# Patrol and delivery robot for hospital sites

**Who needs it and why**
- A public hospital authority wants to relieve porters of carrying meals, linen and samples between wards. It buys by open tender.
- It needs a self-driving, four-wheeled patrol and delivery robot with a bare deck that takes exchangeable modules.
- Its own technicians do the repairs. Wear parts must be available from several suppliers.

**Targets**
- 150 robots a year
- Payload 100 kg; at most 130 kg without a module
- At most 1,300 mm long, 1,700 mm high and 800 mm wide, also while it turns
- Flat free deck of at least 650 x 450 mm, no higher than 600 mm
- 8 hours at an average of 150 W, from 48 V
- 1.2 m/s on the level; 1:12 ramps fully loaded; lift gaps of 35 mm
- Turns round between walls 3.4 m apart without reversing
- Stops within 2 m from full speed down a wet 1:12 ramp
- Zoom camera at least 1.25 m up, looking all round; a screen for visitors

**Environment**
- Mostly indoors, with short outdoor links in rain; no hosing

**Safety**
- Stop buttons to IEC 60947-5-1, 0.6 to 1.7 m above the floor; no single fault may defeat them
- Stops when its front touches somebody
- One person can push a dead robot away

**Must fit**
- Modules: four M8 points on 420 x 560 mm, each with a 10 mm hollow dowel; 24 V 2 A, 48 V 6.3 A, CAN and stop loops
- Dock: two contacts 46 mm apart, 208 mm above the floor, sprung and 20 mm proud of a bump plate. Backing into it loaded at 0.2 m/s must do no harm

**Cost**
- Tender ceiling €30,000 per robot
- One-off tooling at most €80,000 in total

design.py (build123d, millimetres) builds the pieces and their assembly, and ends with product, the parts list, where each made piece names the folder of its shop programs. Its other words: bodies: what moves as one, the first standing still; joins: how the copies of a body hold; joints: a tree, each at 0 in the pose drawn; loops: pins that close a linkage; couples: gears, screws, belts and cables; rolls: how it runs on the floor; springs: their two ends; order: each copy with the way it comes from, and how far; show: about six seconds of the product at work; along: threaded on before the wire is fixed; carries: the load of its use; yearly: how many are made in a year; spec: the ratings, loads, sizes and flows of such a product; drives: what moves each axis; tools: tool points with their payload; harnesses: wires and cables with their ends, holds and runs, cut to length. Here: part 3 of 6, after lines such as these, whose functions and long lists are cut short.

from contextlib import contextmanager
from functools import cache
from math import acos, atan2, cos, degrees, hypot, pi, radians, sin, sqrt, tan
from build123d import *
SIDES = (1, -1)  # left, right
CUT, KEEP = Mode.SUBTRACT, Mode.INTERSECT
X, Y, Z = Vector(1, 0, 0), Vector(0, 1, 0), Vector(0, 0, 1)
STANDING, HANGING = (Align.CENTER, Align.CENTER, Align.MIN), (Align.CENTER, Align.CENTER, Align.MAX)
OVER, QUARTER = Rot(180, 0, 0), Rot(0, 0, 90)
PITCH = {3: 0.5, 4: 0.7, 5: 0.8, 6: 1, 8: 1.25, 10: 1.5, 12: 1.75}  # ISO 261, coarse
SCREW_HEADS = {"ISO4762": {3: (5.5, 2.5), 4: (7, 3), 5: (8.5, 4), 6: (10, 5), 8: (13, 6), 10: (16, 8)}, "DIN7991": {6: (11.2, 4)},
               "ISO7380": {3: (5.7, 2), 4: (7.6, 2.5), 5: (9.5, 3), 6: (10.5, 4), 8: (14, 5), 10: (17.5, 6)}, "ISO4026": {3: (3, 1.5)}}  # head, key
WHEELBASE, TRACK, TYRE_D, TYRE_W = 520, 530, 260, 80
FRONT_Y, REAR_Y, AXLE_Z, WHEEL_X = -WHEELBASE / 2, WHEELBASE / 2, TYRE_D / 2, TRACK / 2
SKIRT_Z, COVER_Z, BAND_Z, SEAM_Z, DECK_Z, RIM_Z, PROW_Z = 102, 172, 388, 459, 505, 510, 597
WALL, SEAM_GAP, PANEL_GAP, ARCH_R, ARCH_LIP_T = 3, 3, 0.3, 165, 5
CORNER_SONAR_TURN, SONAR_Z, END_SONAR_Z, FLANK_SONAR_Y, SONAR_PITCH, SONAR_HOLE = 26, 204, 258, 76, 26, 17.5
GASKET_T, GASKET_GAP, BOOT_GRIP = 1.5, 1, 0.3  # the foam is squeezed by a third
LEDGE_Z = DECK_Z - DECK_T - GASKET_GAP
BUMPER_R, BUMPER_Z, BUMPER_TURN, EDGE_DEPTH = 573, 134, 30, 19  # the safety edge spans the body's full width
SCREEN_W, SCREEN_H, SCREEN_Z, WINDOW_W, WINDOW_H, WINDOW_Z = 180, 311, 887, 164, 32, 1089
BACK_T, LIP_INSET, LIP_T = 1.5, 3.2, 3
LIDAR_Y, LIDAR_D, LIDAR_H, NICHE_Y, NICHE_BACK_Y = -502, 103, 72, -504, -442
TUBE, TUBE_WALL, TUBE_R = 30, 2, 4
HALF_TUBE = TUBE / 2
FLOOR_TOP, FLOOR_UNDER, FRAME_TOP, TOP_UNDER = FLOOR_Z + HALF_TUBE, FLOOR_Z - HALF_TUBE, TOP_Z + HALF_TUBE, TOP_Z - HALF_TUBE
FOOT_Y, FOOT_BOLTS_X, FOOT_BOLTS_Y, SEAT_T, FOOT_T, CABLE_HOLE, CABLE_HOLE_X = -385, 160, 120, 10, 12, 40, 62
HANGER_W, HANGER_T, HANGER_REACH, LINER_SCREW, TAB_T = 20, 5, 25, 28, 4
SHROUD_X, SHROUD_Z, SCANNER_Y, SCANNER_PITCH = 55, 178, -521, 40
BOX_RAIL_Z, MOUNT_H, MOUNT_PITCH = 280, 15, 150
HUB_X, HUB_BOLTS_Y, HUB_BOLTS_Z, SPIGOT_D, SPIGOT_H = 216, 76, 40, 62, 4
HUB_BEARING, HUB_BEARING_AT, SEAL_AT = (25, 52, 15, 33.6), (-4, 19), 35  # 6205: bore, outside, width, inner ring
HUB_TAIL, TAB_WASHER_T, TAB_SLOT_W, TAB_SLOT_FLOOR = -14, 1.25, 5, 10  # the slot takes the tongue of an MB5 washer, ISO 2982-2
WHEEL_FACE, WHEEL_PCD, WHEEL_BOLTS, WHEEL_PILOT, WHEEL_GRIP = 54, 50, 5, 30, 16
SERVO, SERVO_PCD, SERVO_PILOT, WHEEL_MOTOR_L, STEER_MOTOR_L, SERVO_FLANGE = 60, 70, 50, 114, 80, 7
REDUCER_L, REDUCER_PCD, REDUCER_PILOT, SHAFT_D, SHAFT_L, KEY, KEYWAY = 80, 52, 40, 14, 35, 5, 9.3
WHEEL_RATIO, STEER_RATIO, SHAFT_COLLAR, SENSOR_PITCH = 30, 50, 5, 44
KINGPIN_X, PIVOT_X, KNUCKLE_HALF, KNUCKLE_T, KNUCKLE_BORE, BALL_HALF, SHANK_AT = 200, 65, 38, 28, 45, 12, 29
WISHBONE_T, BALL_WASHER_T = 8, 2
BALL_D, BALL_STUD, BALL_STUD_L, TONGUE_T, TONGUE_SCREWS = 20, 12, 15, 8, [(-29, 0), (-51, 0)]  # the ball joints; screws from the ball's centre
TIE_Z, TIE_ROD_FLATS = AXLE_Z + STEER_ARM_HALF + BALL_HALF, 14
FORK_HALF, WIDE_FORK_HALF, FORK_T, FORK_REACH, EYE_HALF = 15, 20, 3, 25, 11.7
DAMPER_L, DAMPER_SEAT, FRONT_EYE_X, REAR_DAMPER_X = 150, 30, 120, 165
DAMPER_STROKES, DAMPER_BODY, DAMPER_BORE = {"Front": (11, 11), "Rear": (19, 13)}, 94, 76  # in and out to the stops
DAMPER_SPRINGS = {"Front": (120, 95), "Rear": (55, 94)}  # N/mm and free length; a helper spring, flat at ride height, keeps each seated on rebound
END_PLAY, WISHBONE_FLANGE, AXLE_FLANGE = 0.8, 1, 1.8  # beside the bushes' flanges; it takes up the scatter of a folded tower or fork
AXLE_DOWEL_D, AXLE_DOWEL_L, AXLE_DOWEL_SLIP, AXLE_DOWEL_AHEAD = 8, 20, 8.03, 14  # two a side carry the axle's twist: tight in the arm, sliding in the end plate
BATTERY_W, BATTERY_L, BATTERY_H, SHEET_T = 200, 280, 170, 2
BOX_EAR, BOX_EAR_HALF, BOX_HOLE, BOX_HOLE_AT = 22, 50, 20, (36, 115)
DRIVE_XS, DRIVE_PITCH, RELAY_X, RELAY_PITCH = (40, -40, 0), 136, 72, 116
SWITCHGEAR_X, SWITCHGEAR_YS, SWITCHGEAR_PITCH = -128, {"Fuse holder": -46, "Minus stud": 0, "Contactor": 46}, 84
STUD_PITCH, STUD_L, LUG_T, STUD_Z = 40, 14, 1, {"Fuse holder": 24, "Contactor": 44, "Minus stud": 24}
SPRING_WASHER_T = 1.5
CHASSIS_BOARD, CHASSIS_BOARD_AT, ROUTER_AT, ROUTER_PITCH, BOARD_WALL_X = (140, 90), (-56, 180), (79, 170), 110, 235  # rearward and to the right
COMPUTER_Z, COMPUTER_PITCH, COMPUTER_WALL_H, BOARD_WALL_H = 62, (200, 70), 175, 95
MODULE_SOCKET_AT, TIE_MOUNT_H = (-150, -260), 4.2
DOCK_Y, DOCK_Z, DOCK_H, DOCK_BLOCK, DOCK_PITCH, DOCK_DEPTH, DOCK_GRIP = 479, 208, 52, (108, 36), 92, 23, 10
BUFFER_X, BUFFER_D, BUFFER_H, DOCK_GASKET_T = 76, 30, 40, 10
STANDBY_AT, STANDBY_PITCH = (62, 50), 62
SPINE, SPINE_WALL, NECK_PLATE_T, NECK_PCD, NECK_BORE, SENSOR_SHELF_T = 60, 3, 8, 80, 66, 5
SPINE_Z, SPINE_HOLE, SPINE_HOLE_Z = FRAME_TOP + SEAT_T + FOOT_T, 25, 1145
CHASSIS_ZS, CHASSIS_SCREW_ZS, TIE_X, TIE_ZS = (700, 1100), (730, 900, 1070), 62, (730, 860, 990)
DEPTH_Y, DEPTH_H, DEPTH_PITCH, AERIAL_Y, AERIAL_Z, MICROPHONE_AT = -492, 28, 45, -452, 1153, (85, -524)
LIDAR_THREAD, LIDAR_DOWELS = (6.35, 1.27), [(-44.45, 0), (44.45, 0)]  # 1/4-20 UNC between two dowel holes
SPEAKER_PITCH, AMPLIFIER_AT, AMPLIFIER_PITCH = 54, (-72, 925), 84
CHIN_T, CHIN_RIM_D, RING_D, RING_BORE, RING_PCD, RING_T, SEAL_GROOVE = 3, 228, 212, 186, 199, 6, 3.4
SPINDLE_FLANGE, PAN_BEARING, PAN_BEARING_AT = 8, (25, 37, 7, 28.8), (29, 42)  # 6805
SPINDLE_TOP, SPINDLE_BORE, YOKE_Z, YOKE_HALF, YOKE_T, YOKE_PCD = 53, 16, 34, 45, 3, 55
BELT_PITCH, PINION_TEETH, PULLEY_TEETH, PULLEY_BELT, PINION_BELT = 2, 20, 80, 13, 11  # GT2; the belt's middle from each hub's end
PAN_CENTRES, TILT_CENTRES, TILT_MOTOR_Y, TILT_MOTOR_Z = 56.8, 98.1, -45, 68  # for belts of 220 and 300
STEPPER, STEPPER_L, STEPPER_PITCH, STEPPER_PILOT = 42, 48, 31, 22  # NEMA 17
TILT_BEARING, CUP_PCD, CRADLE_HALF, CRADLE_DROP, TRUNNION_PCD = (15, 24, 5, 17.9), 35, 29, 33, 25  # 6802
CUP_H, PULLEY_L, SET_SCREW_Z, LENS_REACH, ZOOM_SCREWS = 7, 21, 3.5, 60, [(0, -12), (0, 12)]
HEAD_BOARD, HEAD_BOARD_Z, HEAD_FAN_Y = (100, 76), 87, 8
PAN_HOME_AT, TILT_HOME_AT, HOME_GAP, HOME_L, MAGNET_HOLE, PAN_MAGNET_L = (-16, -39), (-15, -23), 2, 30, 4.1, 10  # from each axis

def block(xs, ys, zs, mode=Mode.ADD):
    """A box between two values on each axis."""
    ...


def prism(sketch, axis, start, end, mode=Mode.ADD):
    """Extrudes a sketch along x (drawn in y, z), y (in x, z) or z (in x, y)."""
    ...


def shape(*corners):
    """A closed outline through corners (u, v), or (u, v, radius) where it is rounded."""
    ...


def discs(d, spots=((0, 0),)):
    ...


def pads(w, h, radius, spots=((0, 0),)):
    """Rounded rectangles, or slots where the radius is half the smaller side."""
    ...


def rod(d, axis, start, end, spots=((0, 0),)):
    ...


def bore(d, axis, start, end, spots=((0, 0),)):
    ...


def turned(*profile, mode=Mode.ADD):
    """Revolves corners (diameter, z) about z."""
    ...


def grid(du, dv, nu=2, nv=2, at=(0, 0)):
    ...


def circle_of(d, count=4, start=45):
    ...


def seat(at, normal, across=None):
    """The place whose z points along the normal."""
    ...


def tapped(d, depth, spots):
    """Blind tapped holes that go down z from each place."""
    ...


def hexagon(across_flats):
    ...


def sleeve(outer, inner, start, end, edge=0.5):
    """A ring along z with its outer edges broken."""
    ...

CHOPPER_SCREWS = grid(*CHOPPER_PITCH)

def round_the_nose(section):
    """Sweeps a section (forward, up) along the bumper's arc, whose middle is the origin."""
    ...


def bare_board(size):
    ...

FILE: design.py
def make_chassis_board():
    return bare_board(CHASSIS_BOARD)


def make_head_board():
    return bare_board(HEAD_BOARD)


# ---------------------------------------------------------------- Bought units that show

def make_tyre():
    half = TYRE_W / 2
    with BuildPart() as part:
        turned((140, 10 - half), (152, 10 - half), (160, 3 - half), (200, -half, 60), (TYRE_D, 4 - half, 20),
               (TYRE_D, half - 4, 20), (200, half, 60), (160, half - 3), (152, half - 10), (140, half - 10))
        for z in (-11, 11):
            prism(discs(TYRE_D + 2) - discs(TYRE_D - 8), "z", z - 2, z + 2, CUT)
        for s in SIDES:  # shoulder grooves, staggered from side to side
            with PolarLocations(TYRE_D / 2 - 3, 12, start_angle=7.5 * s), Locations(Pos(0, 0, s * (half - 7)) * Rot(0, -s * 45, 0)):
                Box(18, 4, 44, mode=CUT)
    return part.part


def make_rim():
    face, half = HUB_X + WHEEL_FACE - WHEEL_X, TYRE_W / 2 - 10
    with BuildPart() as part:
        turned((WHEEL_PILOT + 0.1, face), (132, face), (132, -half - 4), (152, -half - 4), (152, -half), (140, -half), (140, half), (152, half),
               (152, half + 5, 2), (136, half + 5, 2), (130, 12, 2), (116, 12, 2), (113, half, 1.5), (104, half, 1.5), (100, 11, 2), (78, 11, 2),
               (74, half, 3), (28, half + 4), (0, half + 4), (0, half - 2), (WHEEL_PILOT + 0.1, half - 2))
        bore(9, "z", 0, TYRE_W, circle_of(WHEEL_PCD, WHEEL_BOLTS, 90))
        bore(14.5, "z", face + WHEEL_GRIP, TYRE_W, circle_of(WHEEL_PCD, WHEEL_BOLTS, 90))
    return part.part


def make_safety_edge():
    front = HALF_TUBE + EDGE_DEPTH
    upper = [(HALF_TUBE, 11), (HALF_TUBE + 4, 11), (HALF_TUBE + 4, 14), (front, 14, 6), (front, 2, 2), (front - 4, 1)]
    with BuildPart() as part:
        round_the_nose(shape(*upper, *((u, -v, *r) for u, v, *r in reversed(upper))))
        rod(10, "y", -HALF_TUBE - 1, HALF_TUBE)  # its socket reaches through the beam
    return part.part


def make_tube_plug():
    # Its ribs, which stand 0.5 proud of the bore, are left out
    with BuildPart() as part:
        prism(pads(TUBE, TUBE, TUBE_R), "z", 0, 5)
        fillet(part.edges().group_by(Axis.Z)[-1], 3)
        prism(pads(TUBE - 2 * TUBE_WALL, TUBE - 2 * TUBE_WALL, TUBE_R), "z", -5, 0)
    return part.part


def make_lidar():
    with BuildPart() as part:
        turned((0, 0), (LIDAR_D, 0), (LIDAR_D, 22), (LIDAR_D - 3, 22), (LIDAR_D - 3, 58), (LIDAR_D, 58), (LIDAR_D, LIDAR_H, 4), (0, LIDAR_H))
        rod(12, "y", 0, LIDAR_D / 2 + 4, [(0, 16)])
        bore(LIDAR_THREAD[0], "z", 0, 10)
        bore(4.1, "z", 0, 6, LIDAR_DOWELS)
    return part.part


def make_screen_glass():
    with BuildPart() as part:
        prism(pads(SCREEN_W, SCREEN_H, 8), "z", -WALL - 0.1, 0)
    return part.part


def make_fisheye_camera(bezel=46):
    with BuildPart() as part:
        turned((0, -26), (20, -26), (20, 0), (bezel, 0), (bezel, 2), (bezel - 6, 4), (20, 4), (18, 2), (12, 5, 4), (0, 5))
        sockets("Fisheye camera")
    return part.part


def make_nose_camera():
    return make_fisheye_camera(30)


def make_sonar():
    """Two heads that stand through the cover, on a body behind it."""
    with BuildPart() as part:
        prism(pads(SONAR_PITCH + 20, 20, 10), "z", -18, -WALL - 1)
        rod(SONAR_HOLE - 0.25, "z", -WALL - 1, 1.5, grid(SONAR_PITCH, 0, 2, 1))
        chamfer(part.edges().group_by(Axis.Z)[-1], 0.8)
        bore(12, "z", 0.5, 2, grid(SONAR_PITCH, 0, 2, 1))
        sockets("Sonar")
    return part.part


# ---------------------------------------------------------------- Bought units inside

# Each unit's sockets and leads: kind, mouth, way out, way along the pins
SOCKETS = {
    "Sonar": {"bus": ("JST GH 4", (0, 0, -18), -Z, X)},
    "Fisheye camera": {"video": ("SMA", (0, 0, -26), -Z, X)},
    "Nose camera": {"video": ("SMA", (0, 0, -26), -Z, X)},
    "Head lamp": {"in": ("JST XH 2", (0, 0, -22), -Z, X)},
    "Tail lamp": {"in": ("JST XH 2", (0, 0, -22), -Z, X)},
    "Lidar": {"io": ("M8 8", (0, LIDAR_D / 2 + 4, 16), Y, X)},
    "Flat scanner": {"usb": ("USB-C", (25, 0, -14), X, Y)},
    "Safety edge": {"strip": ("M8 3", (0, HALF_TUBE, 0), Y, X)},
    "Depth camera": {"usb": ("USB-C", (50, 13, DEPTH_H / 2), Y, X)},
    "Display": {"usb": ("USB-C", (TIE_X, 0, -24), -Z, X)},
    "Aerial": {"lead": ("lead", (20, 20, 7), (X + Y).normalized(), Z)},
    "Speaker": {"in": ("JST XH 2", (0, 0, -26), -Z, X)},
    "Microphone": {"lead": ("lead", (0, 0, 12), Z, X)},
    "Amplifier": {"usb": ("USB-C", (0, -26, 20), Z, X), "mic": ("JST PH 2", (0, -8, 20), Z, X), "right": ("JST XH 2", (0, 8, 20), Z, X), "left": ("JST XH 2", (0, 24, 20), Z, X)},
    "Battery": {"power": ("SB50", (-55, 100, BATTERY_H), Z, X), "can": ("JST XH 2", (55, 100, BATTERY_H), Z, X)},
    "Servo drive": {"motor": ("pluggable 5.08 6", (-8, 58, 50), Y, Z), "encoder": ("Micro-Fit 2x3", (8, 58, 50), Y, Z),
                    "supply": ("XT60", (0, 25, 70), Z, Y), "control": ("Micro-Fit 2x4", (0, -35, 70), Z, Y)},
    "Safety relay": {"inputs": ("pluggable 3.81 4", (0, 30, 75), Z, Y), "outputs": ("pluggable 3.81 12", (0, -20, 75), Z, Y)},
    "Contactor": {"coil": ("Micro-Fit 2x2", (0, -14, 44), Z, X)},
    "Brake chopper": {"lead": ("lead", (55, -40, 16), -Y, X)},
    "Standby battery": {"lead": ("lead", (0, 23, 20), Y, X)},
    "Reset button": {"contacts": ("JST XH 2", (0, 0, -30), -Z, X)},
    "Contact block": {"contacts": ("pluggable 3.81 4", (0, 18, -28), Y, X)},
    "Brake release": {"contacts": ("JST XH 2", (0, 0, -30), -Z, X)},
    "Isolator": {"poles": ("XT90", (0, 0, -40), -Z, X)},
    "Charging contacts": {"poles": ("XT60", (0, 0, -HANGER_T), -Z, X)},
    "Module socket": {"rear": ("Mini-Fit 2x3", (0, -2.5, -18), -Z, X), "stop": ("JST PH 4", (0, 6.5, -18), -Z, X)},
    "Box fan": {"lead": ("lead", (0, 30, 7), Y, X)},
    "Head fan": {"lead": ("lead", (15, 0, 4), X, Y)},
    "Steering sensor": {"lead": ("lead", (0, -14, 13), -Y, X)},
    "Wheel motor": {"power": ("lead", (14, 40, -72), X, Z), "encoder": ("lead", (14, 40, -94), X, Z)},
    "Steering motor": {"power": ("lead", (-8, 44, -40), Y, X), "encoder": ("lead", (8, 44, -40), Y, X)},
    "Computer": {port: (kind, (x, 55, z), Y, X) for z, row in (
        (44, (("scanner", "USB-A", -72), ("right", "SMA", -48), ("back", "SMA", -32), ("left", "SMA", -16), ("nose", "SMA", 0), ("lan", "RJ45", 30), ("power", "Mini-Fit 2x2", 70))),
        (20, (("audio", "USB-A", 10), ("depth", "USB-A", 35), ("display", "USB-C", 60)))) for port, kind, x in row},
    "Router": {"power": ("Micro-Fit 2x1", (-38, 0, 80), Z, X), **{port: ("RJ45", (x, 0, 80), Z, X) for port, x in (("lan", -21), ("lidar", -2), ("head", 17))},
               "lte": ("SMA", (37, 8, 80), Z, X), "gnss": ("SMA", (37, -8, 80), Z, X)},
    "Slip ring": {"lead": ("lead", (0, 0, -20), -Z, X)},
    "Slip ring rotor": {"lead": ("lead", (0, 0, 6), Z, X)},
    "Stepper": {"coils": ("JST PH 4", (STEPPER / 2 + 4, 0, 5 - STEPPER_L), X, Y)},
    "Home switch": {"lead": ("lead", (0, 0, HOME_L), Z, X)},
    "Zoom camera": {"io": ("JST GH 6", (-15, 32, 10), Y, X)},
}
# Mouths: width, height and depth
MOUTHS = {"JST GH 4": (6.6, 4.6, 3), "JST GH 6": (9.1, 4.6, 3), "JST XH 2": (7.7, 6.1, 5), "JST PH 2": (6.2, 4.9, 4.5), "JST PH 4": (10.2, 4.9, 4.5), "SMA": (8.4, 8.4, 4),
          "USB-A": (13, 5.5, 12), "USB-C": (9, 3.2, 6.5), "RJ45": (12, 9, 13), "SB50": (36, 16.5, 15), "XT60": (16, 8.6, 8), "XT90": (21, 10.6, 10),
          "Mini-Fit 2x2": (10, 10, 9), "Mini-Fit 2x3": (14.2, 10, 9), "Micro-Fit 2x1": (4.3, 7.3, 6), "Micro-Fit 2x2": (7.3, 7.3, 6), "Micro-Fit 2x3": (10.3, 7.3, 6),
          "Micro-Fit 2x4": (13.3, 7.3, 6), "pluggable 3.81 4": (16, 7.5, 7), "pluggable 3.81 12": (47, 7.5, 7), "pluggable 5.08 6": (32, 8.6, 8)}


def sockets(unit):
    for kind, at, out, row in SOCKETS[unit].values():
        if kind in MOUTHS:
            with Locations(seat(at, out, row)):
                Box(*MOUTHS[kind], align=HANGING, mode=CUT)
                Box(MOUTHS[kind][0] / 2, 1, MOUTHS[kind][2], align=HANGING)  # the contacts as one tongue


def flanged_case(unit, size, holes):
    """A case on z = 0, on a foot of 2 mm with holes for M4."""
    with BuildPart() as part:
        prism(pads(*size[:2], 3), "z", 0, size[2])
        prism(pads(*(max(size[k], 2 * max(hole[k] for hole in holes) + 12) for k in (0, 1)), 3) - discs(4.5, holes), "z", 0, SHEET_T)
        if unit in SOCKETS:
            sockets(unit)
    return part.part


def make_servo_drive():
    with BuildPart() as part:
        add(flanged_case("Servo drive", (34, 116, 70), grid(0, DRIVE_PITCH, 1, 2)))
        prism(pads(6, 4, 0.5, grid(34, 9, 2, 10)), "z", 10, 70, CUT)  # cooling ribs
    return part.part


def make_safety_relay():
    return flanged_case("Safety relay", (22.5, 96, 75), grid(0, RELAY_PITCH, 1, 2))


def make_brake_chopper():
    with BuildPart() as part:
        add(flanged_case("Brake chopper", (150, 80, 24), CHOPPER_SCREWS))
        prism(pads(3, 76, 1, grid(10, 0, 14, 1)), "z", 24, 32)  # cooling ribs
    return part.part


def make_standby_battery():
    return flanged_case("Standby battery", (54, 46, 46), grid(0, STANDBY_PITCH, 1, 2))


def make_router():
    return flanged_case("Router", (92, 30, 80), grid(ROUTER_PITCH, 0, 2, 1))


def make_amplifier():
    return flanged_case("Amplifier", (44, 68, 20), grid(0, AMPLIFIER_PITCH, 1, 2))

def switchgear(unit):
    """A block with two M6 studs."""
    with BuildPart() as part:
        add(flanged_case(unit, (66, 40, STUD_Z[unit]), grid(SWITCHGEAR_PITCH, 0, 2, 1)))
        rod(6, "z", STUD_Z[unit], STUD_Z[unit] + STUD_L, grid(STUD_PITCH, 0, 2, 1))
    return part.part


def make_fuse_holder():
    return switchgear("Fuse holder")


def make_contactor():
    return switchgear("Contactor")


def make_minus_stud():
    return switchgear("Minus stud")


def make_stud_cap():
    """Pushed over a terminal's nut, on whose corners it grips; z = 0 is the nut's face."""
    with BuildPart() as part:
        turned((14.4, -SPRING_WASHER_T), (17, -SPRING_WASHER_T), (17, 2), (14, 4), (14, 14, 3), (0, 14), (0, 12.5), (11, 12.5), (11, 1), (14.4, 0.5))
    return part.part


def make_terminal_nut():
    """Its washer is pressed flat, as fitted."""
    with BuildPart() as part:
        add(nut(6, 10, 5.2, 1.8))
        prism(discs(14) - discs(6.4), "z", -SPRING_WASHER_T, 0)
    return part.part


def make_computer():
    """On a wall at z = 0, its sockets toward +y."""
    with BuildPart() as part:
        prism(pads(180, 110, 4), "z", 6, 58)
        for s in SIDES:
            block((s * 86, s * 90), (-45, 45), (0, 6))
            block((s * 86, s * (COMPUTER_PITCH[0] / 2 + 7)), (-45, 45), (0, SHEET_T))
        prism(pads(3, 100, 1, grid(10, 0, 17, 1)), "z", 58, 66)  # cooling ribs
        bore(4.5, "z", 0, SHEET_T, grid(*COMPUTER_PITCH))
        sockets("Computer")
    return part.part


def make_battery():
    with BuildPart() as part:
        Box(BATTERY_W, BATTERY_L, BATTERY_H, align=STANDING)
        fillet(part.edges(), 4)
        sockets("Battery")
    return part.part


def fan(size, depth, pitch, hole):
    with BuildPart() as part:
        prism(pads(size, size, 3) - discs(size - 4) - discs(hole, grid(pitch, pitch)), "z", 0, depth)
        rod(size * 0.45, "z", 0, depth)
        with Locations((0, 0, depth / 2)), PolarLocations(size * 0.34, 7), Locations(Rot(40, 0, 0)):
            Box(size * 0.28, depth * 0.8, 1)  # blades and struts as one
    return part.part


def make_box_fan():
    return fan(60, 15, 50, 4.5)


def make_head_fan():
    return fan(30, 7, 24, 3.2)


def make_flat_scanner():
    with BuildPart() as part:
        prism(pads(50, 50, 5), "z", -28, 0)
        turned((0, 0), (40, 0), (40, 32, 3), (0, 32))
        tapped(3, 6, grid(SCANNER_PITCH, SCANNER_PITCH))
        sockets("Flat scanner")
    return part.part


def make_depth_camera():
    with BuildPart() as part:
        prism(pads(124, DEPTH_H, 12, [(0, DEPTH_H / 2)]), "y", -13, 13)
        bore(12, "y", -13, -12, grid(31, 0, 4, 1, (0, DEPTH_H / 2)))
        tapped(4, 7, [Pos(x, y) * OVER for x, y in grid(DEPTH_PITCH, 0, 2, 1)])
        sockets("Depth camera")
    return part.part


def make_display():
    with BuildPart() as part:
        prism(pads(SCREEN_W + 10, SCREEN_H + 30, 4), "z", -12, -WALL - 0.1)
        prism(pads(150, 110, 4), "z", -24, -12)
        sockets("Display")
    return part.part


def make_aerial():
    with BuildPart() as part:
        turned((0, 0), (56, 0), (56, 16, 4), (0, 16))
    return part.part


def make_speaker():
    with BuildPart() as part:
        prism(pads(64, 64, 6), "z", -6, 0)
        turned((0, -26), (34, -26), (34, -16), (56, -6), (0, -6))
        turned((0, -8), (18, -8), (52, 0), (0, 0), mode=CUT)
        bore(3, "z", -6, 0, grid(SPEAKER_PITCH, SPEAKER_PITCH))
        sockets("Speaker")
    return part.part


def make_microphone():
    with BuildPart() as part:
        turned((0, 0), (10, 0), (10, WALL), (16, WALL), (16, 12), (0, 12))
    return part.part


def make_lamp():
    with BuildPart() as part:
        turned((0, -22), (30, -22), (42, -12), (42, -6.5), (36, -6.5), (36, -3.6), (0, -3.6))
        sockets("Head lamp")
    return part.part


def make_stop_button():
    with BuildPart() as part:
        turned((0, -16), (22, -16), (22, 0), (30, 0), (30, 8), (20, 10), (20, 16), (40, 16), (40, 24, 3), (0, 27))
    return part.part


def make_contact_block():
    """Screws on a stop button's barrel, and so clamps it to the panel."""
    with BuildPart() as part:
        prism(pads(32, 36, 3), "z", -38, -10)
        rod(30, "z", -10, -BACK_T)
        bore(22, "z", -17, 0)
        sockets("Contact block")
    return part.part


def make_reset_button():
    with BuildPart() as part:
        turned((0, -30), (18, -30), (18, -16), (22, -16), (22, 0), (28, 0), (26, 3), (18, 3), (18, 2), (0, 2))
        sockets("Reset button")
    return part.part


def make_brake_release():
    """A key switch that springs back; it is drawn without its key."""
    with BuildPart() as part:
        turned((0, -30), (18, -30), (18, -16), (22, -16), (22, 0), (28, 0), (26, 6), (16, 6), (16, 8), (0, 8))
        prism(pads(2, 9, 0.5), "z", -8, 8, CUT)
        sockets("Brake release")
    return part.part


def make_isolator_key():
    with BuildPart() as part:
        turned((0, -16), (22, -16), (22, 0), (36, 0), (34, 6), (0, 6))
        prism(pads(8, 32, 4), "z", 6, 22)
    return part.part


def make_isolator():
    with BuildPart() as part:
        prism(pads(38, 38, 5), "z", -40, -10)
        rod(30, "z", -10, -WALL - 0.1)
        bore(22, "z", -17, 0)
        sockets("Isolator")
    return part.part


def make_charging_contacts():
    with BuildPart() as part:
        prism(pads(*DOCK_BLOCK, 6), "z", 0, DOCK_DEPTH)
        prism(pads(30, 22, 2, grid(46, 0, 2, 1)), "z", DOCK_DEPTH, DOCK_DEPTH + 2)
        prism(pads(30, 14, 7), "z", -HANGER_T, 0)
        bore(4.5, "z", 0, DOCK_DEPTH, grid(DOCK_PITCH, 0, 2, 1))
        bore(8, "z", DOCK_GRIP, DOCK_DEPTH, grid(DOCK_PITCH, 0, 2, 1))
        sockets("Charging contacts")
    return part.part


def make_tail_buffer():
    """The pair meets a dock or a wall first, and takes 7 J before the isolator's key or the contacts' block can touch."""
    with BuildPart() as part:
        turned((0, -10), (8, -10), (8, 0), (BUFFER_D, 0), (BUFFER_D, BUFFER_H, 3), (0, BUFFER_H))
    return part.part


def make_module_socket():
    height, ledge = DECK_Z - TOP_UNDER, LEDGE_Z - TOP_UNDER
    with BuildPart() as part:
        turned((0, -18), (22, -18), (22, 0), (30, 0), (30, ledge - 3), (42, ledge - 3), (42, ledge), (30, ledge), (30, height), (22, height), (22, height - 8), (0, height - 8))
        bore(2, "z", height - 16, height, circle_of(15, 8) + circle_of(6, 2))
        sockets("Module socket")
    return part.part


def make_bridging_cap():
    """Seals the module socket of the bare deck, and closes both stop loops in a module's place."""
    with BuildPart() as part:  # its insert with four pins, which doesn't turn with the ring, is left out
        turned((0, -7), (22, -7), (22, 0), (30, 0), (29, 1.5), (0, 1.5))
        prism(pads(16, 2.5, 1), "z", -1, 1.5, CUT)
    return part.part


def make_panel_nut():
    with BuildPart() as part:
        prism(hexagon(27) - discs(22), "z", 0, 5)
    return part.part


def make_camera_nut():
    with BuildPart() as part:
        prism(hexagon(24) - discs(20), "z", 0, 5)
    return part.part


def make_skirt_sleeve():
    return stepped_ring(6.4, (9, -WALL, 0), (16, 0, 1))


def make_deck_spacer():
    """The deck is screwed down on it, so that only the gasket presses on the plastic ledge."""
    return stepped_ring(6.2, (8.5, 0, WALL + GASKET_GAP))


def make_fan_guard():
    with BuildPart() as part:
        prism(pads(60, 60, 3) - discs(56) - discs(4.5, grid(50, 50)), "z", 0, 1.5)
        for d in (14, 28, 42):
            prism(discs(d + 2) - discs(d - 1), "z", 0, 1.5)
        prism(pads(58, 2, 0.5) + pads(2, 58, 0.5), "z", 0, 1.5)  # the mat is left out
    return part.part


def make_tie_mount():
    with BuildPart() as part:
        prism(pads(16, 16, 2), "z", 0, 1.5)
        block((-4.5, 4.5), (-2.5, 2.5), (0, TIE_MOUNT_H))
        block((-3, 3), (-2.5, 2.5), (1.5, TIE_MOUNT_H - 1.2), CUT)
    return part.part


def grommet(hole, wall):
    return stepped_ring(hole - 5, (hole + 2, -wall - 1.5, -wall), (hole, -wall, 0), (hole + 6, 0, 1.5))


def make_spine_grommet():
    return grommet(SPINE_HOLE, SPINE_WALL)


def make_box_grommet():
    return grommet(BOX_HOLE, SHEET_T)


def make_cable_collar():
    """Stands above the mast's floor, so that no water runs down a cable hole."""
    return stepped_ring(CABLE_HOLE - 4, (CABLE_HOLE - 0.1, -FOOT_T, 0), (CABLE_HOLE + 6, 0, 8))


def make_vent_membrane():
    with BuildPart() as part:
        prism(pads(76, 97, 4), "z", -0.5, 0)
    return part.part


def make_seat_plug():
    with BuildPart() as part:
        turned((0, -14), (8, -14), (8, 0), (16, 0), (15, 1), (0, 1))
        prism(hexagon(4), "z", -3, 1, CUT)
    return part.part


def make_rubber_mount():
    with BuildPart() as part:
        turned((0, -12), (6, -12), (6, 0), (20, 0), (20, MOUNT_H), (6, MOUNT_H), (6, MOUNT_H - 9), (0, MOUNT_H - 9))
    return part.part


def servo_motor(length):
    """Stator, brake and encoder behind a flange on z = 0."""
    with BuildPart() as part:
        prism(pads(SERVO, SERVO, 5), "z", -length, 0)
        prism(pads(20, 20, 5, circle_of(SERVO_PCD + 14)), "z", -length, -SERVO_FLANGE, CUT)
        rod(SERVO_PILOT - 0.04, "z", 0, 3)
        block((-14, 14), (SERVO / 2, SERVO / 2 + 14), (12 - length, 48 - length))
        bore(5.5, "z", -SERVO_FLANGE, 0, circle_of(SERVO_PCD))
        turned((0, 8 - length), (SHAFT_D + 0.1, 8 - length), (SHAFT_D + 0.1, -length / 2 - 0.1), (31, -length / 2 - 0.1), (31, -11.9), (SHAFT_D + 0.1, -11.9), (SHAFT_D + 0.1, 3), (0, 3), mode=CUT)
    return part.part


def shaft_key(length, middle):
    """DIN 6885, form A."""
    prism(pads(KEY - 0.02, length, KEY, [(0, middle)]), "x", 0, SHAFT_D / 2 + 2)


def servo_rotor(length):
    with BuildPart() as part:
        turned((0, 9 - length), (SHAFT_D, 9 - length), (SHAFT_D, -length / 2), (30, -length / 2), (30, -12), (SHAFT_D, -12), (SHAFT_D, 29.5), (SHAFT_D - 1, 30), (0, 30))
        shaft_key(20, 18)
    return part.part


def make_wheel_motor():
    return servo_motor(WHEEL_MOTOR_L)


def make_wheel_rotor():
    return servo_rotor(WHEEL_MOTOR_L)


def make_steering_motor():
    return servo_motor(STEER_MOTOR_L)


def make_steering_rotor():
    return servo_rotor(STEER_MOTOR_L)


def make_reducer():
    """The ring gear's housing; z = 0 is the output face."""
    with BuildPart() as part:
        rod(SERVO, "z", -REDUCER_L, 0)
        prism(pads(SERVO, SERVO, 5), "z", -REDUCER_L, 20 - REDUCER_L)
        rod(REDUCER_PILOT - 0.04, "z", 0, 3)
        turned((0, -REDUCER_L), (SERVO_PILOT, -REDUCER_L), (SERVO_PILOT, 4 - REDUCER_L), (22.1, 4 - REDUCER_L), (22.1, -66.1), (30.1, -66.1), (30.1, -45.9), (22.1, -45.9),
               (22.1, -40.1), (44.1, -40.1), (44.1, -15.9), (17.1, -15.9), (17.1, 3), (0, 3), mode=CUT)
        tapped(5, 10, [Pos(x, y) for x, y in circle_of(REDUCER_PCD)] + [Pos(x, y, -REDUCER_L) * OVER for x, y in circle_of(SERVO_PCD)])
    return part.part


def make_reducer_sun():
    with BuildPart() as part:
        turned((SHAFT_D, 5 - REDUCER_L), (22, 5 - REDUCER_L), (22, -66), (30, -66), (30, -46), (10, -46), (10, -26), (0, -26), (0, 31 - REDUCER_L), (SHAFT_D, 31 - REDUCER_L))
        block((0, KEYWAY), (-KEY / 2, KEY / 2), (-REDUCER_L, 31 - REDUCER_L), CUT)
    return part.part


def make_reducer_carrier():
    """The planet carrier with its keyed shaft."""
    with BuildPart() as part:  # the two stages as one, without planets
        turned((0, -25.5), (10.5, -25.5), (10.5, -40), (44, -40), (44, -16), (17, -16), (17, SHAFT_COLLAR), (SHAFT_D - 0.02, SHAFT_COLLAR),
               (SHAFT_D - 0.02, SHAFT_L - 1), (SHAFT_D - 1, SHAFT_L - 0.5), (0, SHAFT_L - 0.5))
        shaft_key(25, SHAFT_L - 14)
        tapped(5, 13, [(0, 0, SHAFT_L)])
    return part.part


def make_steering_sensor():
    with BuildPart() as part:
        prism(pads(16, SENSOR_PITCH + 12, 8) - discs(4.5, grid(0, SENSOR_PITCH, 1, 2)), "z", 0, SHEET_T)
        rod(28, "z", 0, TIE_Z + BALL_HALF - FLOOR_TOP - TAB_T - 8)
    return part.part


def make_magnet_bolt():
    with BuildPart() as part:
        prism(hexagon(22), "z", 0, 6)
        rod(5, "z", -12, 0)
    return part.part


def make_rod_end():
    """M10 to ISO 12240-4, its shank toward -x."""
    with BuildPart() as part:
        rod(28, "z", -5.25, 5.25)
        rod(10, "x", -48, -11)
        Sphere(9.55, mode=CUT)
    return part.part


def make_rod_end_ball():
    with BuildPart() as part:
        Sphere(9.5)
        rod(13, "z", BALL_WASHER_T - BALL_HALF, BALL_HALF - BALL_WASHER_T)
        bore(10.1, "z", -BALL_HALF, BALL_HALF)
    return part.part


def make_ball_joint():
    """A forged socket, closed over the ball, on a tongue that reaches toward -x."""
    under, over = WISHBONE_T / 2, WISHBONE_T / 2 + TONGUE_T
    with BuildPart() as part:  # without its boot
        turned((0, -4), (23, -4), (30, 2), (30, over + 1), (24, over + 3), (0, over + 3))
        prism(pads(74, 28, 12, [(-25, 0)]) - discs(8.4, TONGUE_SCREWS), "z", under, over)
        Sphere(BALL_D / 2 + 0.05, mode=CUT)
    return part.part


def make_ball_stud():
    """Its hexagon collar bears on the knuckle."""
    with BuildPart() as part:
        Sphere(BALL_D / 2)
        rod(BALL_STUD + 1, "z", -BALL_HALF, 0)
        prism(hexagon(22), "z", -BALL_HALF, 5 - BALL_HALF)
        rod(BALL_STUD, "z", -BALL_HALF - BALL_STUD_L, -BALL_HALF)
    return part.part


def damper_eye():
    rod(21, "x", -7.7, 7.7)
    turned((0, 0), (14, 0), (14, DAMPER_SEAT - 5), (42, DAMPER_SEAT - 5), (42, DAMPER_SEAT), (29.5, DAMPER_SEAT), (29, DAMPER_SEAT + 4), (0, DAMPER_SEAT + 4))  # the spring's seat and pilot
    bore(14.1, "x", -EYE_HALF, EYE_HALF)


def make_damper_sleeve():
    """Sits on the screw, and the eye turns on it."""
    return stepped_ring(10.1, (14, -8, 8), (17, -EYE_HALF, -8), (17, 8, EYE_HALF))


def make_damper():
    with BuildPart() as part:
        damper_eye()
        rod(26, "z", DAMPER_SEAT, DAMPER_BODY)
        bore(10.1, "z", DAMPER_SEAT + 6, DAMPER_BODY)
        bore(20.1, "z", DAMPER_SEAT + 4, DAMPER_BORE)
    return part.part


def damper_rod(bump, droop):
    """From its eye along z: spring seat, bump stop, rod and piston."""
    stop, piston = DAMPER_L - DAMPER_BODY - bump, DAMPER_L - DAMPER_BORE + droop
    with BuildPart() as part:
        damper_eye()
        turned((0, DAMPER_SEAT), (22, DAMPER_SEAT), (18, stop), (10, stop), (10, piston), (20, piston), (20, DAMPER_BODY), (0, DAMPER_BODY))
    return part.part


def make_front_damper_rod():
    return damper_rod(*DAMPER_STROKES["Front"])


def make_rear_damper_rod():
    return damper_rod(*DAMPER_STROKES["Rear"])


def make_damper_spring():
    with BuildPart() as part:  # the coil's envelope at ride height; it is longer when free
        prism(discs(42) - discs(30), "z", 0, DAMPER_L - 2 * DAMPER_SEAT)
    return part.part


def flanged_bush(flange, length):
    # Drawn as pressed in; it is sold 0.06 over its bore
    with BuildPart() as part:
        turned((10.05, -length), (11.4, -length), (12, 0.5 - length), (12, 0), (18, 0), (18, flange), (10.05, flange))
    return part.part


def make_wishbone_bush():
    return flanged_bush(WISHBONE_FLANGE, 15)


def make_axle_bush():
    return flanged_bush(AXLE_FLANGE, 9)


def make_locknut():
    """KM5, ISO 2982-2."""
    with BuildPart() as part:
        turned((25, 0), (32, 0), (38, 2), (38, 7), (25, 7))
        with PolarLocations(19, 4):
            Box(4, 5, 14, mode=CUT)
    return part.part


def make_tab_washer():
    """MB5, ISO 2982-2: its tongue lies in the shaft's slot, and one of its 13 tabs is bent into a slot of the nut."""
    with BuildPart() as part:  # the other tabs lie flat
        rod(32, "z", 0, TAB_WASHER_T)
        with PolarLocations(18, 13):
            Box(6, 4.8, TAB_WASHER_T, align=STANDING)
        bore(HUB_BEARING[0] + 0.1, "z", 0, TAB_WASHER_T)
        block((-13, -TAB_SLOT_FLOOR - 0.5), (-2.4, 2.4), (0, TAB_WASHER_T))
        block((17.2, 22), (-2.4, 2.4), (0, TAB_WASHER_T), CUT)
        block((17.2, 17.2 + TAB_WASHER_T), (-2.4, 2.4), (0, 5))
    return part.part


def make_lip_seal():
    # DIN 3760, drawn as fitted; its rim and lip are sold with their interference
    with BuildPart() as part:
        turned((52, 0), (52, 7), (32, 7), (32, 1), (35, 1), (35, 5), (48, 5), (48, 0))
    return part.part


def make_stepper():
    end = -STEPPER_L
    with BuildPart() as part:
        Box(STEPPER, STEPPER, STEPPER_L, align=HANGING)
        chamfer(part.edges().filter_by(Axis.Z), 4)
        rod(STEPPER_PILOT, "z", 0, 2)
        block((0, STEPPER / 2 + 4), (-8, 8), (-STEPPER_L, 10 - STEPPER_L))
        turned((0, end + 2), (5.1, end + 2), (5.1, end + 7.9), (22.4, end + 7.9), (22.4, -7.9), (5.1, -7.9), (5.1, 2), (0, 2), mode=CUT)
        tapped(3, 5.5, grid(STEPPER_PITCH, STEPPER_PITCH))
        sockets("Stepper")
    return part.part


def make_stepper_rotor():
    with BuildPart() as part:
        turned((0, 3 - STEPPER_L), (5, 3 - STEPPER_L), (5, 8 - STEPPER_L), (22, 8 - STEPPER_L), (22, -8), (5, -8), (5, 24), (0, 24))
        block((2, 3), (-3, 3), (4, 24), CUT)
    return part.part


def tip_d(teeth):
    """The outside diameter of a GT2 pulley."""
    return teeth * BELT_PITCH / pi - 0.5


def pulley(teeth, hole, hub, belt_at, boss=None):
    """From z = 0: hub with a set screw toward +x, flange, teeth, flange, and a boss that bears on an inner ring."""
    tip, flange = tip_d(teeth), tip_d(teeth) + 4
    with BuildPart() as part:
        turned((hole, 0), (hub, 0), (hub, belt_at - 4.5), (flange, belt_at - 4.5), (flange, belt_at - 3.5), (tip, belt_at - 3.5),
               (tip, belt_at + 3.5), (flange, belt_at + 3.5), (flange, belt_at + 4.5), (hole, belt_at + 4.5))
        if boss:
            prism(discs(boss) - discs(hole), "z", belt_at, PULLEY_L)
        bore(1.2, "z", belt_at - 3.5, belt_at + 3.5, circle_of(tip - 0.3, teeth))
        bore(3, "x", 0, hub, [(0, SET_SCREW_Z)])
    return part.part


def make_pinion():
    return pulley(PINION_TEETH, 5, 15, PINION_BELT)


def make_pan_pulley():
    return pulley(PULLEY_TEETH, PAN_BEARING[0], 38, PULLEY_BELT, 28.5)


def make_tilt_pulley():
    return pulley(PULLEY_TEETH, TILT_BEARING[0], 28, PULLEY_BELT, 17.5)


def belt(centres):
    """Round a pulley at the origin and a pinion on +x."""
    with BuildPart() as part:  # its teeth are left out
        for grow, mode in ((0.8, Mode.ADD), (0, CUT)):
            large, small = tip_d(PULLEY_TEETH) / 2 + grow, tip_d(PINION_TEETH) / 2 + grow
            turn = acos((large - small) / centres)
            spans = [(large * cos(turn), large * sin(turn)), (centres + small * cos(turn), small * sin(turn))]
            prism(discs(2 * large) + discs(2 * small, [(centres, 0)]) + shape(*spans, *((u, -v) for u, v in reversed(spans))), "z", -3, 3, mode)
    return part.part


def make_pan_belt():
    return belt(PAN_CENTRES)


def make_tilt_belt():
    return belt(TILT_CENTRES)


def make_slip_ring():
    with BuildPart() as part:
        turned((0, -20), (15.5, -20), (15.5, 0), (22, 0), (22, 2), (5.1, 2), (5.1, -1.9), (8.1, -1.9), (8.1, -17.1), (0, -17.1))
    return part.part


def make_slip_ring_rotor():
    with BuildPart() as part:
        turned((0, -17), (8, -17), (8, -2), (5, -2), (5, 6), (0, 6))
    return part.part


def make_zoom_camera():
    """About the tilt axis, looking along -y."""
    drop = CRADLE_DROP - YOKE_T
    with BuildPart() as part:
        prism(pads(50, 2 * drop, 4), "y", -40, 32)
        rod(46, "y", -LENS_REACH, -40)
        bore(38, "y", -LENS_REACH, 3 - LENS_REACH)
        tapped(3, 6, [Pos(x, y, -drop) * OVER for x, y in ZOOM_SCREWS])
        sockets("Zoom camera")
    return part.part


def make_home_switch():
    """A barrel M5 x 0.5 that senses at z = 0."""
    with BuildPart() as part:
        rod(5, "z", 0, HOME_L)
    return part.part


# ---------------------------------------------------------------- Standard parts

def screw(standard, d, length):
    """ISO 4762 cap, ISO 7380 button, DIN 7991 countersunk or ISO 4026 set screw."""
    shank = [(0, -length), (d * 0.8, -length), (d, d * 0.1 - length)]
    head, key = SCREW_HEADS[standard][d]
    top, crown = {"ISO4762": (d, [(d, 0), (head, 0), (head, d * 0.9), (head - d * 0.2, d)]),
                  "ISO7380": (d * 0.55, [(d, 0), (head, 0), (head, d * 0.08), (head * 0.8, d * 0.32), (key * 1.25, d * 0.55)]),
                  "DIN7991": (0, [(d, (d - head) / 2), (head, 0)]), "ISO4026": (0, [(d, 0)])}[standard]
    with BuildPart() as part:
        turned(*shank, *crown, (0, top))
        prism(hexagon(key), "z", top - d * 0.45, top, CUT)
    return part.part


def make_lidar_screw():
    """ASME B18.3, 1/4-20 x 1/2."""
    d = LIDAR_THREAD[0]
    with BuildPart() as part:
        turned((0, -2 * d), (d - 1, -2 * d), (d, 0.5 - 2 * d), (d, 0), (1.5 * d, 0), (1.5 * d, d), (0, d))
        prism(hexagon(0.75 * d), "z", d / 2, d, CUT)
    return part.part


def shoulder_screw(length):
    """ISO 7379, 10 mm on M8."""
    with BuildPart() as part:
        turned((0, -length - 13), (8, -length - 13), (8, -length), (9.97, -length), (9.97, 0), (16, 0), (16, 7), (0, 7))
        prism(hexagon(5), "z", 3, 7, CUT)
    return part.part


def nut(d, across_flats, height, collar=0):
    with BuildPart() as part:
        prism(hexagon(across_flats), "z", 0, height)
        if collar:
            rod(across_flats - 1, "z", height, height + collar)
        bore(d, "z", 0, height + collar)
    return part.part


def stepped_ring(hole, *steps):
    """Steps (diameter, from, to) round a hole."""
    with BuildPart() as part:
        for d, start, end in steps:
            prism(discs(d) - discs(hole), "z", start, end)
    return part.part


def inner_ring(bearing):
    return stepped_ring(bearing[0], (bearing[3], 0, bearing[2]))


def outer_ring(bearing):
    with BuildPart() as part:  # with balls, cage and seals as one
        sleeve(bearing[1], bearing[3] + 0.1, 0, bearing[2], 0.3)
    return part.part


def circlip(groove, outside, thickness):
    with BuildPart() as part:
        prism(discs(outside) - discs(groove), "z", 0, thickness)
        block((-1, 1), (0, outside), (0, thickness), CUT)
    return part.part


def make_dome_seal():
    with BuildPart() as part:
        Torus((RING_D + 2.5) / 2, 1.5)
    return part.part


# ---------------------------------------------------------------- Bill of materials

STEEL, SHEET_ALU, BAR_ALU = "mild steel S235", "aluminium 5052-H32", "aluminium 6061-T6"
WHITE, BLACK, SLATE, CHARCOAL = "#f1f2f5 paint", "#15171b paint", "#46536a paint", "#28313d paint"
MADE = {  # material and finish: pieces
    ("ABS", WHITE): ["Body shell", "Tail panel", "Surround", "Mast front", "Mast cap"],
    ("ABS", "#15171b plastic"): ["Front skirt", "Rear skirt", "Wheel liner", "Front wheel liner", "Front liner wall", "Rear liner wall", "Drain tube",
                                 "Band carrier", "Left lamp carrier", "Right lamp carrier", "Cover cleat", "Mast lip", "Hood floor", "Tie wall", "Vent baffle", "Arch lip"],
    ("ABS", "#b4bcc8 paint"): ["Chin"],
    ("acrylic", "#060608 plastic"): ["Depth window"],  # black, and clear to infrared
    ("acrylic", "#08090c plastic"): ["Nose band"],  # a neutral smoke tint that passes 40% of the head lamps' light; the black carrier behind makes it look black
    ("acrylic", "#5d6c82 plastic"): ["Left tail lens", "Right tail lens"],  # translucent
    ("rubber EPDM", "#39455a rubber"): ["Mast boot", "Deck pad", "Cable apron"],
    ("rubber EPDM", "#15171b rubber"): ["Wheel apron", "Tail strip"],
    ("foam", "#15171b rubber"): ["Deck gasket", "Socket gasket", "Battery pad", "Hatch dam", "Mast gasket", "Neck seal", "Seam gasket", "Dock gasket"],  # closed-cell EPDM
    (STEEL, BLACK): ["Top rail", "Top cross tube", "Floor rail", "Floor cross tube", "Upright", "Outrigger", "Nose rail", "Front cross tube", "Rear cross tube", "Box rail",
                     "Tower", "Cover hanger", "Liner hanger", "Mast seat", "Module seat", "Socket tab", "Damper post", "Sensor bridge", "Battery tray", "Battery strap",
                     "Bumper beam", "Bumper bracket", "Pivot tube", "Steering bracket", "Steering rest", "Liner tab", "Tail hanger", "Axle tube", "Axle end plate",
                     "Dock bracket", "Shelf arm"],
    ("structural steel S355", BLACK): ["Fork", "Wide fork", "Wishbone plate"],
    (STEEL, "zinc steel"): ["Steering shim"],
    ("alloy steel 42CrMo4", "zinc steel"): ["Hub shaft"],
    ("steel C45", "zinc steel"): ["Tie rod", "Steering crank", "Bearing spacer", "Damper spacer"],
    (BAR_ALU, "#15171b anodised"): ["Hub housing", "Knuckle", "Left trailing arm", "Right trailing arm", "Neck"],
    (BAR_ALU, "aluminium"): ["Spine", "Spindle", "Pan hub", "Pan spacer", "Bearing cup", "Trunnion", "Dome ring"],
    (SHEET_ALU, "aluminium"): ["Drive box", "Box lid", "Splash pan", "Computer shelf", "Board shelf",
                               "Mast foot", "Neck plate", "Camera shelf", "Aerial shelf", "Mast chassis", "Yoke", "Yoke cheek", "Cradle"],
    (SHEET_ALU, SLATE): ["Mast back", "Belly plate"],
    (SHEET_ALU, CHARCOAL): ["Deck", "Lidar niche", "Lidar shelf", "Scanner shroud"],
    ("FR4", "green"): ["Power board", "Chassis board", "Head board"],
}


def thread(d, start, end, male=False, pitch=None):
    return {"male": male, "d": d, "pitch": pitch or PITCH[d], "from": list(start), "to": list(end)}


def threads(d, start, end, spots=((0, 0),), male=False, pitch=None):
    return [thread(d, (*spot, start), (*spot, end), male, pitch) for spot in spots]


def unit(name, grams, finish="black plastic", material="ABS", threads=None):
    return {"bought": name, "grams": grams, "finish": finish, "material": material, **({"threads": threads} if threads else {})}


WHEEL = "wheel 260 x 80, foam-filled tyre on an alloy rim, 120 kg"
WHEEL_SERVO = "brushless servo motor 48 V 400 W 3000 rpm, frame 60, with encoder and 2 N m brake, IP65"
STEER_SERVO = "brushless servo motor 48 V 200 W 3000 rpm, frame 60, with encoder, IP65"
WHEEL_GEAR, STEER_GEAR = (f"planetary reducer PLE60 {ratio}:1, sealed" for ratio in (WHEEL_RATIO, STEER_RATIO))
BALL_JOINT = "bolt-on load-carrying ball joint, booted, ball 20, stud M12, 8 kN along the stud"
ROD_END = "sealed heavy-duty rod end M10, heat-treated 42CrMo4, with wide ball"
STEPPER_MOTOR = "stepper motor NEMA 17 x 48, 0.52 N m at 0.85 A, 9.3 ohm"  # run at 0.45 A, for 0.28 N m
SLIP_RING = "capsule slip ring 15.5 mm, 8 ways, 2 A, for CAN and Ethernet"
REDUCER_THREADS = threads(5, 0, -10, circle_of(REDUCER_PCD)) + threads(5, -REDUCER_L, 10 - REDUCER_L, circle_of(SERVO_PCD))
CASE, BRIGHT, LIGHT = (BLACK, "aluminium"), ("steel", "steel"), ("aluminium", "aluminium")
BARREL, BARREL_NUT = threads(22, 0, -16, male=True, pitch=1), threads(22, -WALL - 0.1, -17, pitch=1)
BOUGHT = {
    "Tyre": unit(WHEEL, 2200, "black rubber", "rubber"), "Rim": unit(WHEEL, 950, CHARCOAL, "aluminium"),
    "Wheel motor": unit(WHEEL_SERVO, 1250, *CASE), "Wheel rotor": unit(WHEEL_SERVO, 350, *BRIGHT),
    "Steering motor": unit(STEER_SERVO, 700, *CASE), "Steering rotor": unit(STEER_SERVO, 240, *BRIGHT),
    "Wheel reducer": unit(WHEEL_GEAR, 650, *BRIGHT, REDUCER_THREADS), "Wheel sun": unit(WHEEL_GEAR, 110, *BRIGHT), "Wheel carrier": unit(WHEEL_GEAR, 340, *BRIGHT),
    "Steering reducer": unit(STEER_GEAR, 650, *BRIGHT, REDUCER_THREADS), "Steering sun": unit(STEER_GEAR, 110, *BRIGHT),
    "Steering carrier": unit(STEER_GEAR, 340, *BRIGHT, threads(5, SHAFT_L - 0.5, SHAFT_L - 13)),
    "Steering sensor": unit("touchless absolute angle sensor 5 V, IP67", 40), "Magnet bolt": unit("magnet bolt M5 for an angle sensor", 20, *BRIGHT, threads(5, 0, -12, male=True)),
    "Rod end": unit(ROD_END, 45, *BRIGHT, [thread(10, (-19, 0, 0), (-48, 0, 0), True)]), "Rod end ball": unit(ROD_END, 18, *BRIGHT),
    "Ball joint": unit(BALL_JOINT, 140, *BRIGHT), "Ball stud": unit(BALL_JOINT, 60, *BRIGHT, threads(BALL_STUD, -BALL_HALF, -BALL_HALF - BALL_STUD_L, male=True)),
    **{f"{end} {name}": unit(f"coil-over damper {DAMPER_L} mm, stroke {sum(DAMPER_STROKES[end])} mm, spring {rate} N/mm, {free} mm free, with preload ring and helper spring", *more)
       for end, (rate, free) in DAMPER_SPRINGS.items()
       for name, *more in (("damper", 200, *CASE), ("damper rod", 110, *BRIGHT), ("damper sleeve", 18, *BRIGHT), ("damper spring", 250, "red paint", "spring steel"))},
    "Wishbone bush": unit("flanged polymer bush 10 x 12 x 16", 1, "grey plastic", "PA6"), "Axle bush": unit("flanged polymer bush 10 x 12 x 11", 1, "grey plastic", "PA6"),
    "Locknut": unit("bearing nut KM5 M25x1.5", 28, *BRIGHT, threads(25, 0, 7, pitch=1.5)), "Tab washer": unit("tab washer MB5", 6, *BRIGHT),
    "Terminal nut": unit("lock nut M6 with captive conical spring washer", 4, "zinc steel", "steel", threads(6, 0, 7)),
    "Stud cap": unit("insulating cap for an M6 terminal", 1.5, "black rubber", "rubber EPDM"),
    "Tail buffer": unit("rubber buffer 30 x 40 with stud M8, 90 N/mm", 45, "black rubber", "rubber", threads(8, 0, -10, male=True)),
    **{name: unit(f"self-adhesive sponge rubber T-profile 23 x 4.5, cut to {length}", grams, "black rubber", "foam") for name, length, grams in (("Shell seal", "2.7 m", 85), ("Tail seal", "0.3 m", 10))},
    "Lip seal": unit("lip seal 32 x 52 x 7", 15, "black rubber", "rubber NBR"),
    "Rivet nut": unit("flush rivet nut M6", 4, "zinc steel", "steel", threads(6, 0, -14)),  # without the bulge that it gets when set
    "Rubber mount": unit("rubber mount 20 x 15, M6", 16, "black rubber", "rubber", threads(6, 0, -12, male=True) + threads(6, MOUNT_H, MOUNT_H - 9)),
    "Tie mount": unit("self-adhesive cable tie mount 16 x 16", 1, material="PA6"),
    **{name: unit(f"cable grommet for a {hole} mm hole", 2, "black rubber", "rubber EPDM") for name, hole in (("Spine grommet", SPINE_HOLE), ("Box grommet", BOX_HOLE))},
    "Skirt sleeve": unit("flanged compression sleeve M6 x 3", 2, *BRIGHT), "Deck spacer": unit("compression sleeve M6 x 4", 1, *BRIGHT),
    "Fan guard": unit("finger guard 60 x 60 with filter mat", 10), "Vent membrane": unit("self-adhesive acoustic vent 76 x 97, water-repellent polyester mesh", 2, material="PET"),
    "Cable collar": unit("push-in cable collar for a 40 mm hole", 8, "black rubber", "rubber EPDM"), "Cover washer": unit("thick wide washer DIN 7349 M5", 2.4, "steel", "stainless steel 304"),
    "Seat plug": unit("sealing screw plug M8", 1, CHARCOAL, "PA6", threads(8, 0, -14, male=True)),
    "Tube plug": unit("ribbed plug for tube 30 x 30", 6, material="HDPE"), "Safety edge": unit("self-adhesive safety edge with 8k2 switch strip and M8 socket", 300, "black rubber", "rubber EPDM"),
    "Battery": unit("LiFePO4 battery 48 V 30 Ah, 15 cells, with protection (BMS), thermistor and CAN", 14000, BLACK, "steel"),
    **{name: unit(title, grams, material="PBT-GF30", threads=threads(6, STUD_Z[name], STUD_Z[name] + STUD_L, grid(STUD_PITCH, 0, 2, 1), True)) for name, title, grams in (
        ("Fuse holder", "fuse holder with fuse 30 A 58 V", 90), ("Contactor", "contactor 48 V 80 A with mirror contact, coil 24 V 3 W with diode", 260), ("Minus stud", "bus bar with two M6 studs, 100 A", 80))},
    "Servo drive": unit("servo drive 48 V 10 A, 30 A peak, CAN, two-channel safe torque off, brake output with an input for an outside supply", 350, *CASE),
    "Safety relay": unit("configurable two-channel safety relay 24 V 2 W with safety edge, reset and feedback inputs, timed outputs and CAN", 200, "yellow plastic"),
    "Brake chopper": unit("brake chopper for a 48 V bus, with 8 ohm resistor and thermal cut-out, IP65", 620, *LIGHT),
    "Standby battery": unit("NiMH pack 24 V 0.8 Ah with resettable fuse", 280),
    "Box fan": unit("fan 60 x 15, 24 V 2 W", 45), "Head fan": unit("fan 30 x 7, 12 V 0.6 W", 8),
    "Computer": unit("fanless navigation computer 12 V 25 W with four GMSL camera ports and inertial unit", 1500, *CASE),
    "Router": unit("cellular router 12 V 5 W with Ethernet switch and GNSS receiver", 300, *LIGHT), "Amplifier": unit("USB audio amplifier 5 V 2 x 3 W with microphone input", 70, *CASE),
    "Lidar": unit("16-line lidar 12 V 8 W, with one M8 socket for supply and Ethernet, IP67", 830, *CASE, threads(LIDAR_THREAD[0], 0, 9, pitch=LIDAR_THREAD[1])),
    "Lidar screw": unit("socket cap screw 1/4-20 UNC x 1/2", 5, "steel", "stainless steel 304", threads(LIDAR_THREAD[0], 0, -12.7, male=True, pitch=LIDAR_THREAD[1])),
    "Flat scanner": unit("2D laser scanner, USB, 5 V 2 W, IP54", 130, threads=threads(3, 0, -6, grid(SCANNER_PITCH, SCANNER_PITCH))),
    "Depth camera": unit("stereo depth camera, USB-C, 5 V 3 W", 110, *LIGHT, threads(4, 0, 7, grid(DEPTH_PITCH, 0, 2, 1))),
    "Display": unit("13.3 inch touch display, USB-C, 5 V 6 W", 620, *CASE), "Screen glass": unit("toughened cover glass 180 x 311 x 3", 430, "#11161f paint", "glass"),
    "Fisheye camera": unit("fisheye camera, GMSL, 1 W, bezel 46", 35, threads=threads(20, 0, -16, male=True, pitch=1)),
    "Nose camera": unit("fisheye camera, GMSL, 1 W, bezel 30", 30, threads=threads(20, 0, -16, male=True, pitch=1)),
    "Camera nut": unit("panel nut M20x1", 2, material="PA6", threads=threads(20, 0, 5, pitch=1)), "Panel nut": unit("panel nut M22x1", 2, material="PA6", threads=threads(22, 0, 5, pitch=1)),
    "Sonar": unit("twin-head ultrasonic sensor 5 V 0.1 W, RS-485, IP67", 18, "#c9ced6 plastic"),
    "Head lamp": unit("LED lamp module, white, 12 V 3 W", 30, "white plastic"), "Tail lamp": unit("LED lamp module, red, 12 V 2 W", 30, "red plastic"),
    "Aerial": unit("self-adhesive LTE and GNSS antenna", 60), "Microphone": unit("electret microphone in a holder", 4),
    "Speaker": unit("speaker 4 ohm 5 W, IP65", 120, threads=threads(3, 0, -6, grid(SPEAKER_PITCH, SPEAKER_PITCH))),
    "Stop button": unit("mushroom stop button 40 mm", 30, "red plastic", threads=BARREL), "Contact block": unit("contact block, 2 NC, 24 V 3 A", 35, "yellow plastic", threads=threads(22, -BACK_T, -17, pitch=1)),
    "Isolator key": unit("key operator for an isolator", 25, threads=BARREL), "Isolator": unit("isolator switch 60 V 50 A", 80, threads=BARREL_NUT),
    "Brake release": unit("key switch 22 mm, spring return, 24 V 3 A, IP65", 45, *BRIGHT, BARREL), "Reset button": unit("push button 22 mm, 24 V 3 A, IP65", 30, *BRIGHT, BARREL),
    "Module socket": unit("panel socket, 10 poles, 60 V 10 A, IP67", 45, threads=BARREL + threads(22, DECK_Z - TOP_UNDER, DECK_Z - TOP_UNDER - 8, pitch=1)),
    "Bridging cap": unit("sealing plug M22x1 for the panel socket, with two bridges, IP67", 8, CHARCOAL, threads=threads(22, 0, -7, male=True, pitch=1)),
    "Charging contacts": unit("charging contact block 60 V 20 A with blocking diode", 110),
    "Stepper": unit(STEPPER_MOTOR, 280, *CASE, threads(3, 0, -5.5, grid(STEPPER_PITCH, STEPPER_PITCH))), "Stepper rotor": unit(STEPPER_MOTOR, 80, *BRIGHT),
    **{name: unit(f"GT2 pulley, {teeth} teeth, bore {hole}", grams, *LIGHT, [thread(3, (hub / 2, 0, SET_SCREW_Z), (hole / 2, 0, SET_SCREW_Z))]) for name, teeth, hole, hub, grams in (
        ("Pinion", PINION_TEETH, 5, 15, 6), ("Pan pulley", PULLEY_TEETH, 25, 38, 55), ("Tilt pulley", PULLEY_TEETH, 15, 28, 55))},

    "Pan belt": unit("toothed belt 220-2GT-6", 3, "black rubber", "rubber"), "Tilt belt": unit("toothed belt 300-2GT-6", 4, "black rubber", "rubber"),
    "Slip ring": unit(SLIP_RING, 8), "Slip ring rotor": unit(SLIP_RING, 3),
    "Home switch": unit("Hall home switch 3.3 V in a barrel M5x0.5", 4, *BRIGHT, threads(5, 0, HOME_L, male=True, pitch=0.5)),
    # The dome is smoked: black from outside, yet the camera sees through it
    "Dome": unit("optical-grade camera bubble 300, seamless, smoked and hard-coated", 640, "#060608 plastic", "acrylic"),
    "Zoom camera": unit("zoom camera block, Ethernet, 12 V 5 W", 260, *CASE, threads(3, YOKE_T - CRADLE_DROP, YOKE_T - CRADLE_DROP + 6, ZOOM_SCREWS)),
    "Spindle circlip": {**unit("circlip DIN 471 25 x 1.2", 2, "steel", "spring steel"), "flexible": True},
    "Trunnion circlip": {**unit("circlip DIN 471 15 x 1", 1, "steel", "spring steel"), "flexible": True},
    "Deck screw": unit("countersunk socket screw DIN 7991 M6x20", 5, "blackened steel", "stainless steel 304", threads(6, -3, -20, male=True)),
    **{f"Shoulder screw 10x{length}": unit(f"shoulder screw ISO 7379 10x{length}", grams, *BRIGHT, threads(8, -length, -length - 13, male=True)) for length, grams in ((30, 33), (40, 39), (100, 76))},
    **{f"{name} {ring} ring": {"bought": f"BEARING {number}"} for name, number in (("Hub", 6205), ("Pan", 6805), ("Tilt", 6802)) for ring in ("inner", "outer")},
    **{name: {"bought": standard} for name, standard in (
        ("Lock nut M8", "ISO7040 M8"), ("Washer M8", "ISO7089 M8"), ("Washer M10", "ISO7089 M10"),
        ("Thin nut M10", "ISO4035 M10"), ("Clinch nut M4", "CLINCH M4"),
        ("Standoff", "STANDOFF M3x10"), ("Thin nut M5", "ISO4035 M5x0.5"), ("Pan magnet", "MAGNET 4x10"), ("Tilt magnet", "MAGNET 4x3"), ("Dome seal", "ORING 212x3"),
        ("Lidar dowel", "ISO2338 4x10"), ("Axle dowel", f"ISO2338 {AXLE_DOWEL_D}x{AXLE_DOWEL_L}"))},
}


# ---------------------------------------------------------------- Assembly: where each copy sits, in the order of fitting

PLACES, BODIES, JOINS, ORDER = {}, {"chassis": []}, [], []
JOINTS, LOOPS, COUPLES, SPRINGS, DRIVES = [], [], [], [], []
BENCHES = [(ORDER, "chassis")]
SIDE_NAMES = {1: "left", -1: "right"}
HOME = Location()


def aim(spot, way):
    """A direction of a place, in the product's frame."""
    return (spot * Pos(way)).position - spot.position


def xyz(vector):
    return [round(v, 5) for v in vector]


def where(copy):
    name, _, number = copy.rpartition("-")
    return PLACES[name][int(number) - 1]


def newest(name):
    return f"{name}-{len(PLACES[name])}"


def place(name, spot, body=None):
    PLACES.setdefault(name, []).append(spot)
    copy = newest(name)
    BODIES.setdefault(body or BENCHES[-1][1], []).append(copy)
    return copy


def put(copies, way=None, travel=40, **how):
    BENCHES[-1][0].append({"put": copies, **(how or {"from": xyz(way), "travel": travel})})
    return copies


def fit(name, *spots, way=Z, side=None, travel=40, body=None):
    """Copies that come in along a direction of their own (way) or of the product (side)."""
    copies, steps = [place(name, spot, body) for spot in spots], {}
    for copy, spot in zip(copies, spots):
        steps.setdefault(tuple(xyz(side or aim(spot, way))), []).append(copy)
    for direction, together in steps.items():
        put(together, direction, travel)
    return copies


@contextmanager
def bench(name, way=Z, travel=60, body=None, **how):
    """A sub-assembly that is built aside and then fitted as one."""
    BENCHES.append(([], body or BENCHES[-1][1]))
    yield
    steps, _ = BENCHES.pop()
    BENCHES[-1][0].append({"group": name, "steps": steps})
    put(["@" + name], way, travel, **how)


def join(how, copies, *partners):
    """Pairs two lists off, repeating each entry of the shorter."""
    for others in partners:
        count = max(len(copies), len(others))
        JOINS.extend([copies[k * len(copies) // count], others[k * len(others) // count], how] for k in range(count))


def screws(kind, d, length, spots, body=None, then=None, lift=3):
    """All have a locking patch on their thread. In a narrow place, a screw's way goes on sideways (then)."""
    name = f"{kind} screw M{d}x{length}"
    BOUGHT[name] = {"bought": f"{SCREW_STANDARDS[kind]} M{d}x{length}"}
    if then is None:
        fit(name, *spots, travel=length + 12, body=body)
    else:
        for spot in spots:
            put([place(name, spot, body)], path=[xyz(aim(spot, Z) * (length + lift)), xyz(then(spot))])
